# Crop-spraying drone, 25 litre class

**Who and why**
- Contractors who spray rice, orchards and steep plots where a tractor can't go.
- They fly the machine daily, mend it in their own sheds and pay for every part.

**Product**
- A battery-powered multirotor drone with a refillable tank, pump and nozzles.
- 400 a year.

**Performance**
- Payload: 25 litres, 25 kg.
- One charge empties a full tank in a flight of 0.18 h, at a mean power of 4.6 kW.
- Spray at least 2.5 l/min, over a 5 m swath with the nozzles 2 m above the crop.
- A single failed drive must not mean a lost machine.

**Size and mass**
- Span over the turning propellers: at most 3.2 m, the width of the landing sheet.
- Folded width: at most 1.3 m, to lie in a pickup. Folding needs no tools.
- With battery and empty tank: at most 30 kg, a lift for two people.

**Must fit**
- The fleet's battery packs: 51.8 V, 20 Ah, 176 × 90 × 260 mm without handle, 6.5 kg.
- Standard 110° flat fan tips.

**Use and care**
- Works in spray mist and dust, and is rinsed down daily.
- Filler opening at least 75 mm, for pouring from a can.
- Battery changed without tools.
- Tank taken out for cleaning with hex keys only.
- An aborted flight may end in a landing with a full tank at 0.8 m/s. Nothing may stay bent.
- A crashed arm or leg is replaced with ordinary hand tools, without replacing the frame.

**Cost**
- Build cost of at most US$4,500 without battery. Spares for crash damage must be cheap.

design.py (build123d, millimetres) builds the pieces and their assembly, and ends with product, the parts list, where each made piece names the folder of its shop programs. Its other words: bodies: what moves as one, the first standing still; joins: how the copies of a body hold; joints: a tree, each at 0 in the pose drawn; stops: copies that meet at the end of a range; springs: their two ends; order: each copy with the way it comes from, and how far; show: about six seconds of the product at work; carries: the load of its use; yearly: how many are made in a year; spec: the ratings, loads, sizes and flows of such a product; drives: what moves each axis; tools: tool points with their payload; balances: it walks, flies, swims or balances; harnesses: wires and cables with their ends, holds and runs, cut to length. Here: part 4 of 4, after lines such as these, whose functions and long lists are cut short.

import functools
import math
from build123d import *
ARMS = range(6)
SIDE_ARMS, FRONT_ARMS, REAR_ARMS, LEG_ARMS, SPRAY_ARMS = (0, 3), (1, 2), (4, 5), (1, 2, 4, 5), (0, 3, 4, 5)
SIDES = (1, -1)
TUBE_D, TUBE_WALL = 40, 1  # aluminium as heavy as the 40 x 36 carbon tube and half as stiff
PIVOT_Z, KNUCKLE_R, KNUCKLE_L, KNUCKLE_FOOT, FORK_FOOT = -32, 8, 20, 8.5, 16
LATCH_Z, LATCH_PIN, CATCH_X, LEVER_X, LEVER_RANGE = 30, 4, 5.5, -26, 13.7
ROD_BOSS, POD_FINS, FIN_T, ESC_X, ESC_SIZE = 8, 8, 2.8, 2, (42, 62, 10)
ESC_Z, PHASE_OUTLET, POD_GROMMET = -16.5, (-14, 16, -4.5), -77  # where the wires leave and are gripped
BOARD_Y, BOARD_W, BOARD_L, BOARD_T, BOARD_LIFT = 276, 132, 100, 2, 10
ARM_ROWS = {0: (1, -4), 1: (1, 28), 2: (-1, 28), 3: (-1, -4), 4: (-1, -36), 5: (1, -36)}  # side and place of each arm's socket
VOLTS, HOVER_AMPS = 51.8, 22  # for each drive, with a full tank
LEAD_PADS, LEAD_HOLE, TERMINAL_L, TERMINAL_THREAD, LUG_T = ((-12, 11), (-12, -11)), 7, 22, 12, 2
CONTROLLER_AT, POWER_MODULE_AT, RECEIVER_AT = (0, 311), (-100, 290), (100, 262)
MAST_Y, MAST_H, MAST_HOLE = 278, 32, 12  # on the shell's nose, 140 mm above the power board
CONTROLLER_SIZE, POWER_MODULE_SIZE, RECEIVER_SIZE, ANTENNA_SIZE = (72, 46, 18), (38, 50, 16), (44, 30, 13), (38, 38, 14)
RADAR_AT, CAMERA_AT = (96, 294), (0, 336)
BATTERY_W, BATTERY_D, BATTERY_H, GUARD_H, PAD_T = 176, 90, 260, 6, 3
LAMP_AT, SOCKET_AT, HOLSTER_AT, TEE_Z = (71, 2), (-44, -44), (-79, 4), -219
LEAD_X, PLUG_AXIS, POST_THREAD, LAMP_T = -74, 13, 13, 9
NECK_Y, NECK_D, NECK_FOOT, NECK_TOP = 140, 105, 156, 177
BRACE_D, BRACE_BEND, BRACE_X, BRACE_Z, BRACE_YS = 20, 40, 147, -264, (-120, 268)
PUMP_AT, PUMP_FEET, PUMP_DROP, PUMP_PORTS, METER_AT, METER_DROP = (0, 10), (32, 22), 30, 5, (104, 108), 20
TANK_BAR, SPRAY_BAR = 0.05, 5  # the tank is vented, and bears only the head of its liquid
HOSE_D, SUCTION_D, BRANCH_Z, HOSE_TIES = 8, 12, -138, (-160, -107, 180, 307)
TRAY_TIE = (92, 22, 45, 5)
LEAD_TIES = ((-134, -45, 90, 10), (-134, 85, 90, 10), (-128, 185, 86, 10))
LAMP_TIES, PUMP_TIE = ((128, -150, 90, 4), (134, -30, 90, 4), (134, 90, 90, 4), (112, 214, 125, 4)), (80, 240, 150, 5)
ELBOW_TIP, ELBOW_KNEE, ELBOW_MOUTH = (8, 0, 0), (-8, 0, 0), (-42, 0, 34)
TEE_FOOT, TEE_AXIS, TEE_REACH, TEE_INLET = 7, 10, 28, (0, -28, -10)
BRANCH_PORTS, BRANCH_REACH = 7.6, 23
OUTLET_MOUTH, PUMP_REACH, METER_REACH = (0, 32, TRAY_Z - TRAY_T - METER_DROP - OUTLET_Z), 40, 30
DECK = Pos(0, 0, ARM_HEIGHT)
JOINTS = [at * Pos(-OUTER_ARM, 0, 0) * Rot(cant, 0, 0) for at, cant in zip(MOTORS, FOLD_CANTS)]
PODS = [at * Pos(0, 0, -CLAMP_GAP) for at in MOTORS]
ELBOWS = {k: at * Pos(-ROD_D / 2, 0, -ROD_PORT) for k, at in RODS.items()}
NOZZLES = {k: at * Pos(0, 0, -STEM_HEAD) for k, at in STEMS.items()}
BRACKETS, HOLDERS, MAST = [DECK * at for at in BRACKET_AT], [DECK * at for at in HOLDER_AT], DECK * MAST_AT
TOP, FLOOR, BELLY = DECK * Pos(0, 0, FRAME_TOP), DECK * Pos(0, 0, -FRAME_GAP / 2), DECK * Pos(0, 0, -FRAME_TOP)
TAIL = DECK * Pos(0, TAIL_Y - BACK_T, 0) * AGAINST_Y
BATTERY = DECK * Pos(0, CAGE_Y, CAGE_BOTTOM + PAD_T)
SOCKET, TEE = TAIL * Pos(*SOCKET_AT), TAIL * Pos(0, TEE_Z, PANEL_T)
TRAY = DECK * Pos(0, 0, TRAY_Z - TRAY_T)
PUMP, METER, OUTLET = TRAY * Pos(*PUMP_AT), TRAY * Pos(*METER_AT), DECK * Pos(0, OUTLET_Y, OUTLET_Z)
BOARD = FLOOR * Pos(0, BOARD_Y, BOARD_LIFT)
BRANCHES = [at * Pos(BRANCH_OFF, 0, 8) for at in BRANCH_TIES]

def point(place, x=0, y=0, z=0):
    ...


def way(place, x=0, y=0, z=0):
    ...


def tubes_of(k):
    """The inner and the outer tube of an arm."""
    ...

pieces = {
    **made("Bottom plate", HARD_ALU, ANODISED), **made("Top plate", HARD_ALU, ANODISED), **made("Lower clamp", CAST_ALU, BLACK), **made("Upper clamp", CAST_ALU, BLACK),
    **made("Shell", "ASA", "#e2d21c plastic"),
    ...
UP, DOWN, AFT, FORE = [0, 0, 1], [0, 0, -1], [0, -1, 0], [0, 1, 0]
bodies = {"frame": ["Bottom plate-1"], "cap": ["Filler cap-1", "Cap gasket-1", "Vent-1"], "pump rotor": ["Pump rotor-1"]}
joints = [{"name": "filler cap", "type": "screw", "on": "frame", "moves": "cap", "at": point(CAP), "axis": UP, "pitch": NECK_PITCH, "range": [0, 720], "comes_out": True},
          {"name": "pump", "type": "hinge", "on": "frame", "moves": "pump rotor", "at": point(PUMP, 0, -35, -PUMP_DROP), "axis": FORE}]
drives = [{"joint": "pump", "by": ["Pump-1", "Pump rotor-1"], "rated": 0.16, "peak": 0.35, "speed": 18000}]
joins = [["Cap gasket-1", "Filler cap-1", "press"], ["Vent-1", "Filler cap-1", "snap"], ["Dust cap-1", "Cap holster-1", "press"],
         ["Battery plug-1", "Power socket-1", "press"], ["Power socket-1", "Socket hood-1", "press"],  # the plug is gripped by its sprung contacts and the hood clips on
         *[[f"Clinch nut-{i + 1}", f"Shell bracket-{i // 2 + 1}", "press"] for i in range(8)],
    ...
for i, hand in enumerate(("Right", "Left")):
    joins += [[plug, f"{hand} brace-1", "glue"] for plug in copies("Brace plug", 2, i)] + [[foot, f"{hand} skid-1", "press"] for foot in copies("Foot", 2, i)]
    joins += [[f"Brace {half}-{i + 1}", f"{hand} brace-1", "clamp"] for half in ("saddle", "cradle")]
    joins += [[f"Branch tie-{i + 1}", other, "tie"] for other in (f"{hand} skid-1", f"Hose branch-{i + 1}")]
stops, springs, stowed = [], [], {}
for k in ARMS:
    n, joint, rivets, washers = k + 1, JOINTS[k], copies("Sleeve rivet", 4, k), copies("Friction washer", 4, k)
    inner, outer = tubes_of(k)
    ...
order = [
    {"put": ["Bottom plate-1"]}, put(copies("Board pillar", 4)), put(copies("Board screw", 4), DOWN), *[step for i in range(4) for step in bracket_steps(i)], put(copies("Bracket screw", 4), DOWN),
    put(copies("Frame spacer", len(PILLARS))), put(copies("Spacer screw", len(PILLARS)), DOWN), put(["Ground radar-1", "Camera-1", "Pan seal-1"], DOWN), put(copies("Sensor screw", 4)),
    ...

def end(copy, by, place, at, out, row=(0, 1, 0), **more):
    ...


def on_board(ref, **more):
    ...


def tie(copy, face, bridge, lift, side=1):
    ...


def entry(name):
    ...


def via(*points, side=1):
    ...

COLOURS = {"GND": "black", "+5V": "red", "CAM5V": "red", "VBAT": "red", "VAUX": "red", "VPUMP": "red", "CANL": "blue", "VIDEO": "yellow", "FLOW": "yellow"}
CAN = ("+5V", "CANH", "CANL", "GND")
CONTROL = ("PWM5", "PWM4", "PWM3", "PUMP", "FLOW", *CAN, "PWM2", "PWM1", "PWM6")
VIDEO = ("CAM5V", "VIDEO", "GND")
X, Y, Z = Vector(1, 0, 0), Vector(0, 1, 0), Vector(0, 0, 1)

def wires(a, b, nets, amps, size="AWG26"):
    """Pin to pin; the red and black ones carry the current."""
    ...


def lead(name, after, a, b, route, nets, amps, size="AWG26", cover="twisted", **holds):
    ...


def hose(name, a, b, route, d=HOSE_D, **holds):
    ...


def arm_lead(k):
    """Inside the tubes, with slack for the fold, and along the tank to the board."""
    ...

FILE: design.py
def arm_hose(k):
    """Tied along the arm; it passes the fold beside the pin."""
    side, out = ARM_ROWS[k][0], (TUBE_D + HOSE_D + 0.6) / 2 / math.sqrt(2)
    i = SIDES.index(side)
    ties = {f"t{j}": {"tie": tubes_of(k)[x > 0], "at": point(JOINTS[k], x, -side * out, -out), "along": way(JOINTS[k], 1)} for j, x in enumerate(HOSE_TIES, 1)}
    rise = [212, *via((222, -70, -52), side=side)] if k in SIDE_ARMS else [155, point(JOINTS[k], -225, -side * 12, -48)]
    return hose(f"Arm hose {k + 1}", (f"Hose branch-{i + 1}", BRANCHES[i], (0, BRANCH_PORTS * (side if k in SIDE_ARMS else -side), BRANCH_REACH), Z),
                (f"Rod elbow-{SPRAY_ARMS.index(k) + 1}", ELBOWS[k], ELBOW_MOUTH, Z - X), [*rise, "t1", 53, "t2", 296, point(JOINTS[k], 0, -side * 32, PIVOT_Z), "t3", 128, "t4", 152 if k in SIDE_ARMS else 135], **ties)

def on_case(name, by, at, size, face, shift=0):
    """A socket in a side of a unit on the top plate."""
    row = Z.cross(face)
    return end(f"{name}-1", by, TOP * Pos(*at), Vector(face.X * size[0] / 2, face.Y * size[1] / 2, 7) + row * shift, face, row)


CONTROLLER, POWER_MODULE, RECEIVER = (CONTROLLER_AT, CONTROLLER_SIZE), (POWER_MODULE_AT, POWER_MODULE_SIZE), (RECEIVER_AT, RECEIVER_SIZE)


def mains_end(copy, by, place, at, out, across):
    """The two poles side by side, and the signal pins beside them."""
    pins = (X * -5.5, X * 5.5, across * 5 - X, across * 5 + X)
    return end(copy, by, place, at, out, X, pins={str(n): point(place, *(Vector(at) + pin)) for n, pin in enumerate(pins, 1)})


def mains(*targets):
    sizes = [("25 mm2 silicone", 6 * HOVER_AMPS + 1)] * 2 + [("AWG26", 0.01)] * 2
    return [[net, f"a.{n}", to, f"{size} {COLOURS.get(net, 'white')}", amps] for n, (net, to, (size, amps)) in enumerate(zip(("GND", "VBAT", "CANH", "CANL"), targets, sizes), 1)]


harnesses = [
    *map(arm_lead, ARMS),
    *[{"name": f"Phase wires {n}", "after": "Tank screw-4", "runs": [["esc", 95, point(at, 39, 2, -12), point(at, 20, 18, -6), "motor"]],
       "ends": {"esc": end(f"Speed controller-{n}", "solder", at, (ESC_X + ESC_SIZE[0] / 2, -14, ESC_Z), X), "motor": end(f"Motor stator-{n}", "lead", at, PHASE_OUTLET, X)},
       "wires": [[f"{phase}{n}", f"esc.{pin}", f"motor.{pin}", "AWG12 silicone black", 30] for pin, phase in enumerate("UVW", 1)]} for n, at in enumerate(PODS, 1)],
    {"name": "Battery lead", "after": "Battery plug-1", "runs": [{"via": ["a", 160, *via((-59, -186, 72)), "b"], "cover": "braid"}], "wires": mains("b.1", "b.2", "b.3", "b.4"),
     "ends": {"a": mains_end("Battery-1", "lead", BATTERY, (LEAD_X, 0, BATTERY_H + 4), Z, Y), "b": mains_end("Battery plug-1", "solder", SOCKET, (0, 40, PLUG_AXIS), Y, Z)}},
    {"name": "Main lead", "after": "Socket screw-1", "wires": mains("minus.1", "plus.1", "gauge.1", "gauge.2"),
     "ends": {"a": mains_end("Socket hood-1", "solder", SOCKET, (0, -15, PLUG_AXIS), -Y, Z), "gauge": on_board("J17", keyed="sleeve marked BATTERY"),
              **{name: end(f"Power terminal-{i}", "ring M6", BOARD, (*pad, -TERMINAL_L), -X, -Z, amps=160, mm2=25) for i, (name, pad) in enumerate(zip(("minus", "plus"), LEAD_PADS), 1)}},
     "holds": {"g": entry("main"), **{f"t{i}": tie("Bottom plate-1", BELLY, bridge, -9.4) for i, bridge in enumerate(LEAD_TIES, 1)}},
     "runs": [{"via": ["a", 350, *via((-80, -217, -148), (-122, -185, -110), (-131, -120, -54)), "t1", 131, "t2", 101, "t3", 123, *via((-120, 245, -42)), "g"], "cover": "braid"},
              ["g", 59, "minus"], ["g", 59, "plus"], {"via": ["g", 105, *via((-12, BOARD_Y, -46)), "gauge"], "cover": "twisted"}]},
    {"name": "Spray loom", "after": "Tray screw-1",
     "ends": {"pump": end("Pump-1", "lead", PUMP, (24, -6, -14), X), "meter": end("Flow meter-1", "lead", METER, (16, 0, -10), X), "power": on_board("J4"), "pulse": on_board("J5"), "flow": on_board("J6")},
     "holds": {"g": entry("spray"), "plate": tie("Bottom plate-1", BELLY, PUMP_TIE, -3.4), "tray": tie("Pump tray-1", TRAY, TRAY_TIE, -3),
               "brace": {"tie": "Right brace-1", "at": point(DECK, BRACE_X - BRACE_D / 2 - 3.4, 160, BRACE_Z), "along": FORE}},
     "runs": [{"via": ["g", 33, "plate", 300, *via((118, 220, -70), (132, 212, -220)), "brace", 150, *via((122, 66, -281)), "tray", 77, "pump"], "cover": "braid"}, {"via": ["brace", 90, "meter"], "cover": "braid"},
              ["power", 65, *via((18, 248, -48)), "g"], ["pulse", 45, *via((28, 253, -34)), "g"], ["flow", 55, *via((28, 258, -38)), "g"]],
     "wires": [*wires("pump", "power", ("GND", "VPUMP"), 1.2, "AWG20 silicone"), ["PUMP", "pump.3", "pulse.1", "AWG26 white", 0.01], ["GND", "pump.4", "pulse.2", "AWG26 black", 0.01],
               *wires("meter", "flow", ("FLOW", "+5V", "GND"), 0.02)]},
    lead("Lamp lead", "Socket screw-1", end("Status lamp-1", "lead", TAIL * Pos(*LAMP_AT), (10, -14, 4), -Y, X), on_board("J7", keyed="sleeve marked LAMP"),
         [115, *via((94, -211, -40), (116, -196, -42)), "t1", 122, "t2", 122, "t3", 131, "t4", 90, *via((85, 254, -30)), "g", 47, *via((28, 270, -34))], CAN, 0.1, cover="braid", g=entry("lamp"),
         **{f"t{i}": tie("Bottom plate-1", BELLY, bridge, -2.6) for i, bridge in enumerate(LAMP_TIES, 1)}),
    lead("Radar lead", "Board screw-5", end("Ground radar-1", "lead", BELLY * Pos(*RADAR_AT), (-27, -5, -7), -X), on_board("J8", keyed="sleeve marked RADAR"), [20, "g", 39], CAN, 0.3, g=entry("radar")),
    lead("Camera lead", "Board screw-5", end("Camera-1", "lead", BELLY * Pos(*CAMERA_AT), (45, 0, -21), X), on_board("J9"), [55, *via((63, 320, -39)), "g", 45], VIDEO, 0.4, g=entry("camera")),
    lead("Control loom", "Receiver-1", on_case("Flight controller", "JST GH 12", *CONTROLLER, -Y), on_board("J3"), [21, "g", 55, *via((0, 242, 24))], CONTROL, 0.5, cover="braid", g=entry("control")),
    lead("Module lead", "Receiver-1", on_case("Power module", "lead", *POWER_MODULE, -Y), on_board("J2"), [70, *via((-85, 248, 33)), "g", 35], ("GND", "VAUX"), 0.3, "AWG20 silicone", g=entry("module")),
    lead("Video lead", "Receiver-1", on_case("Receiver", "JST GH 3", *RECEIVER, -X, 7), on_board("J10"), [33, "g", 45], VIDEO, 0.4, g=entry("video")),
    lead("Supply lead", "Receiver-1", on_case("Power module", "lead", *POWER_MODULE, X, -10), on_case("Flight controller", "JST GH 6", *CONTROLLER, -X, -6), [65], ("+5V", "+5V", "VSENSE", "ISENSE", "GND", "GND"), 0.95),
    lead("Receiver lead", "Receiver-1", on_case("Receiver", "JST GH 5", *RECEIVER, -X, -7), on_case("Flight controller", "JST GH 5", *CONTROLLER, X, -12), [50], ("+5V", "SBUS", "TX", "RX", "GND"), 0.8),
    lead("Antenna lead", "Motor screw-1", end("Satellite antenna-1", "lead", MAST, (0, 0, MAST_H), -Z), on_case("Flight controller", "JST GH 4", *CONTROLLER, X, 14),
         [230, *via((0, MAST_Y, 80), (45, 272, 62), (80, 300, 48), (62, 325, 34))], CAN, 0.1),  # long enough to plug in with the shell lifted

    hose("Outlet hose", ("Tank outlet-1", OUTLET, OUTLET_MOUTH, Y), ("Flow meter-1", METER, (0, METER_REACH, -METER_DROP), Y), [218, *via((52, 194, -298))], SUCTION_D),
    hose("Suction hose", ("Flow meter-1", METER, (0, -METER_REACH, -METER_DROP), -Y), ("Pump-1", PUMP, (PUMP_REACH, PUMP_PORTS, -PUMP_DROP), X), [105], SUCTION_D),
    hose("Pressure hose", ("Pump-1", PUMP, (-PUMP_REACH, PUMP_PORTS, -PUMP_DROP), -X), ("Hose tee-1", TEE, TEE_INLET, -Z), [265, *via((-78, -25, -302), (-25, -120, -264))]),
    *[hose(f"{hand} hose", ("Hose tee-1", TEE, (side * TEE_REACH, 0, TEE_AXIS), X * side), (f"Hose branch-{i}", at, (0, 0, -BRANCH_REACH), -Z), [230, *via((160, -198, -216), side=side)])
      for i, (hand, side, at) in enumerate(zip(("Right", "Left"), SIDES, BRANCHES), 1)],
    *map(arm_hose, SPRAY_ARMS)]

latches = lambda angle: {f"latch {k + 1}": angle for k in ARMS}
folds = lambda angle: {f"fold {k + 1}": angle for k in ARMS}
show = [{"move": stowed | latches(LEVER_RANGE), "seconds": 0.7}, {"move": folds(48), "seconds": 1}, {"move": folds(0), "seconds": 1},
        {"move": dict.fromkeys(stowed, 0) | latches(0), "seconds": 0.7},
        {"move": {"pump": 1080, **{f"rotor {k + 1}": 1080 for k in ARMS}}, "seconds": 3, "steady": True}]

product = {
    "name": "Six-rotor crop sprayer, 25 litres",
    "yearly": 400,
    "pieces": pieces, "bodies": bodies, "joins": joins, "joints": joints, "stops": stops, "springs": springs, "drives": drives,
    "tools": [{"on": "Tank-1", "at": point(DECK, 0, 58, -50), "payload_kg": 25}],
    "balances": True,
    "carries": [{"on": ["Tank-1"], "newtons": 250}],
    "harnesses": harnesses, "order": order, "show": show,
    "spec": {"grams": 25000, "volts": 51.8, "watts": 4600, "run_hours": 0.18,
             "loads": [{"in": "Tank-1", "bar": TANK_BAR}, {"in": "Filler cap-1", "bar": TANK_BAR}, {"in": "Spray rod-1", "bar": SPRAY_BAR}],
             "flows": [{"of": "water", "bar": TANK_BAR, "in": point(DECK, 0, NECK_Y, NECK_FOOT), "out": point(OUTLET * Pos(OUTLET_MOUTH), y=-2), "bore": 6},
                       {"of": "water", "bar": SPRAY_BAR, "in": point(ELBOWS[0] * Pos(ELBOW_MOUTH), 2, 0, -2), "out": point(NOZZLES[0], z=-60), "bore": 4}]},
}
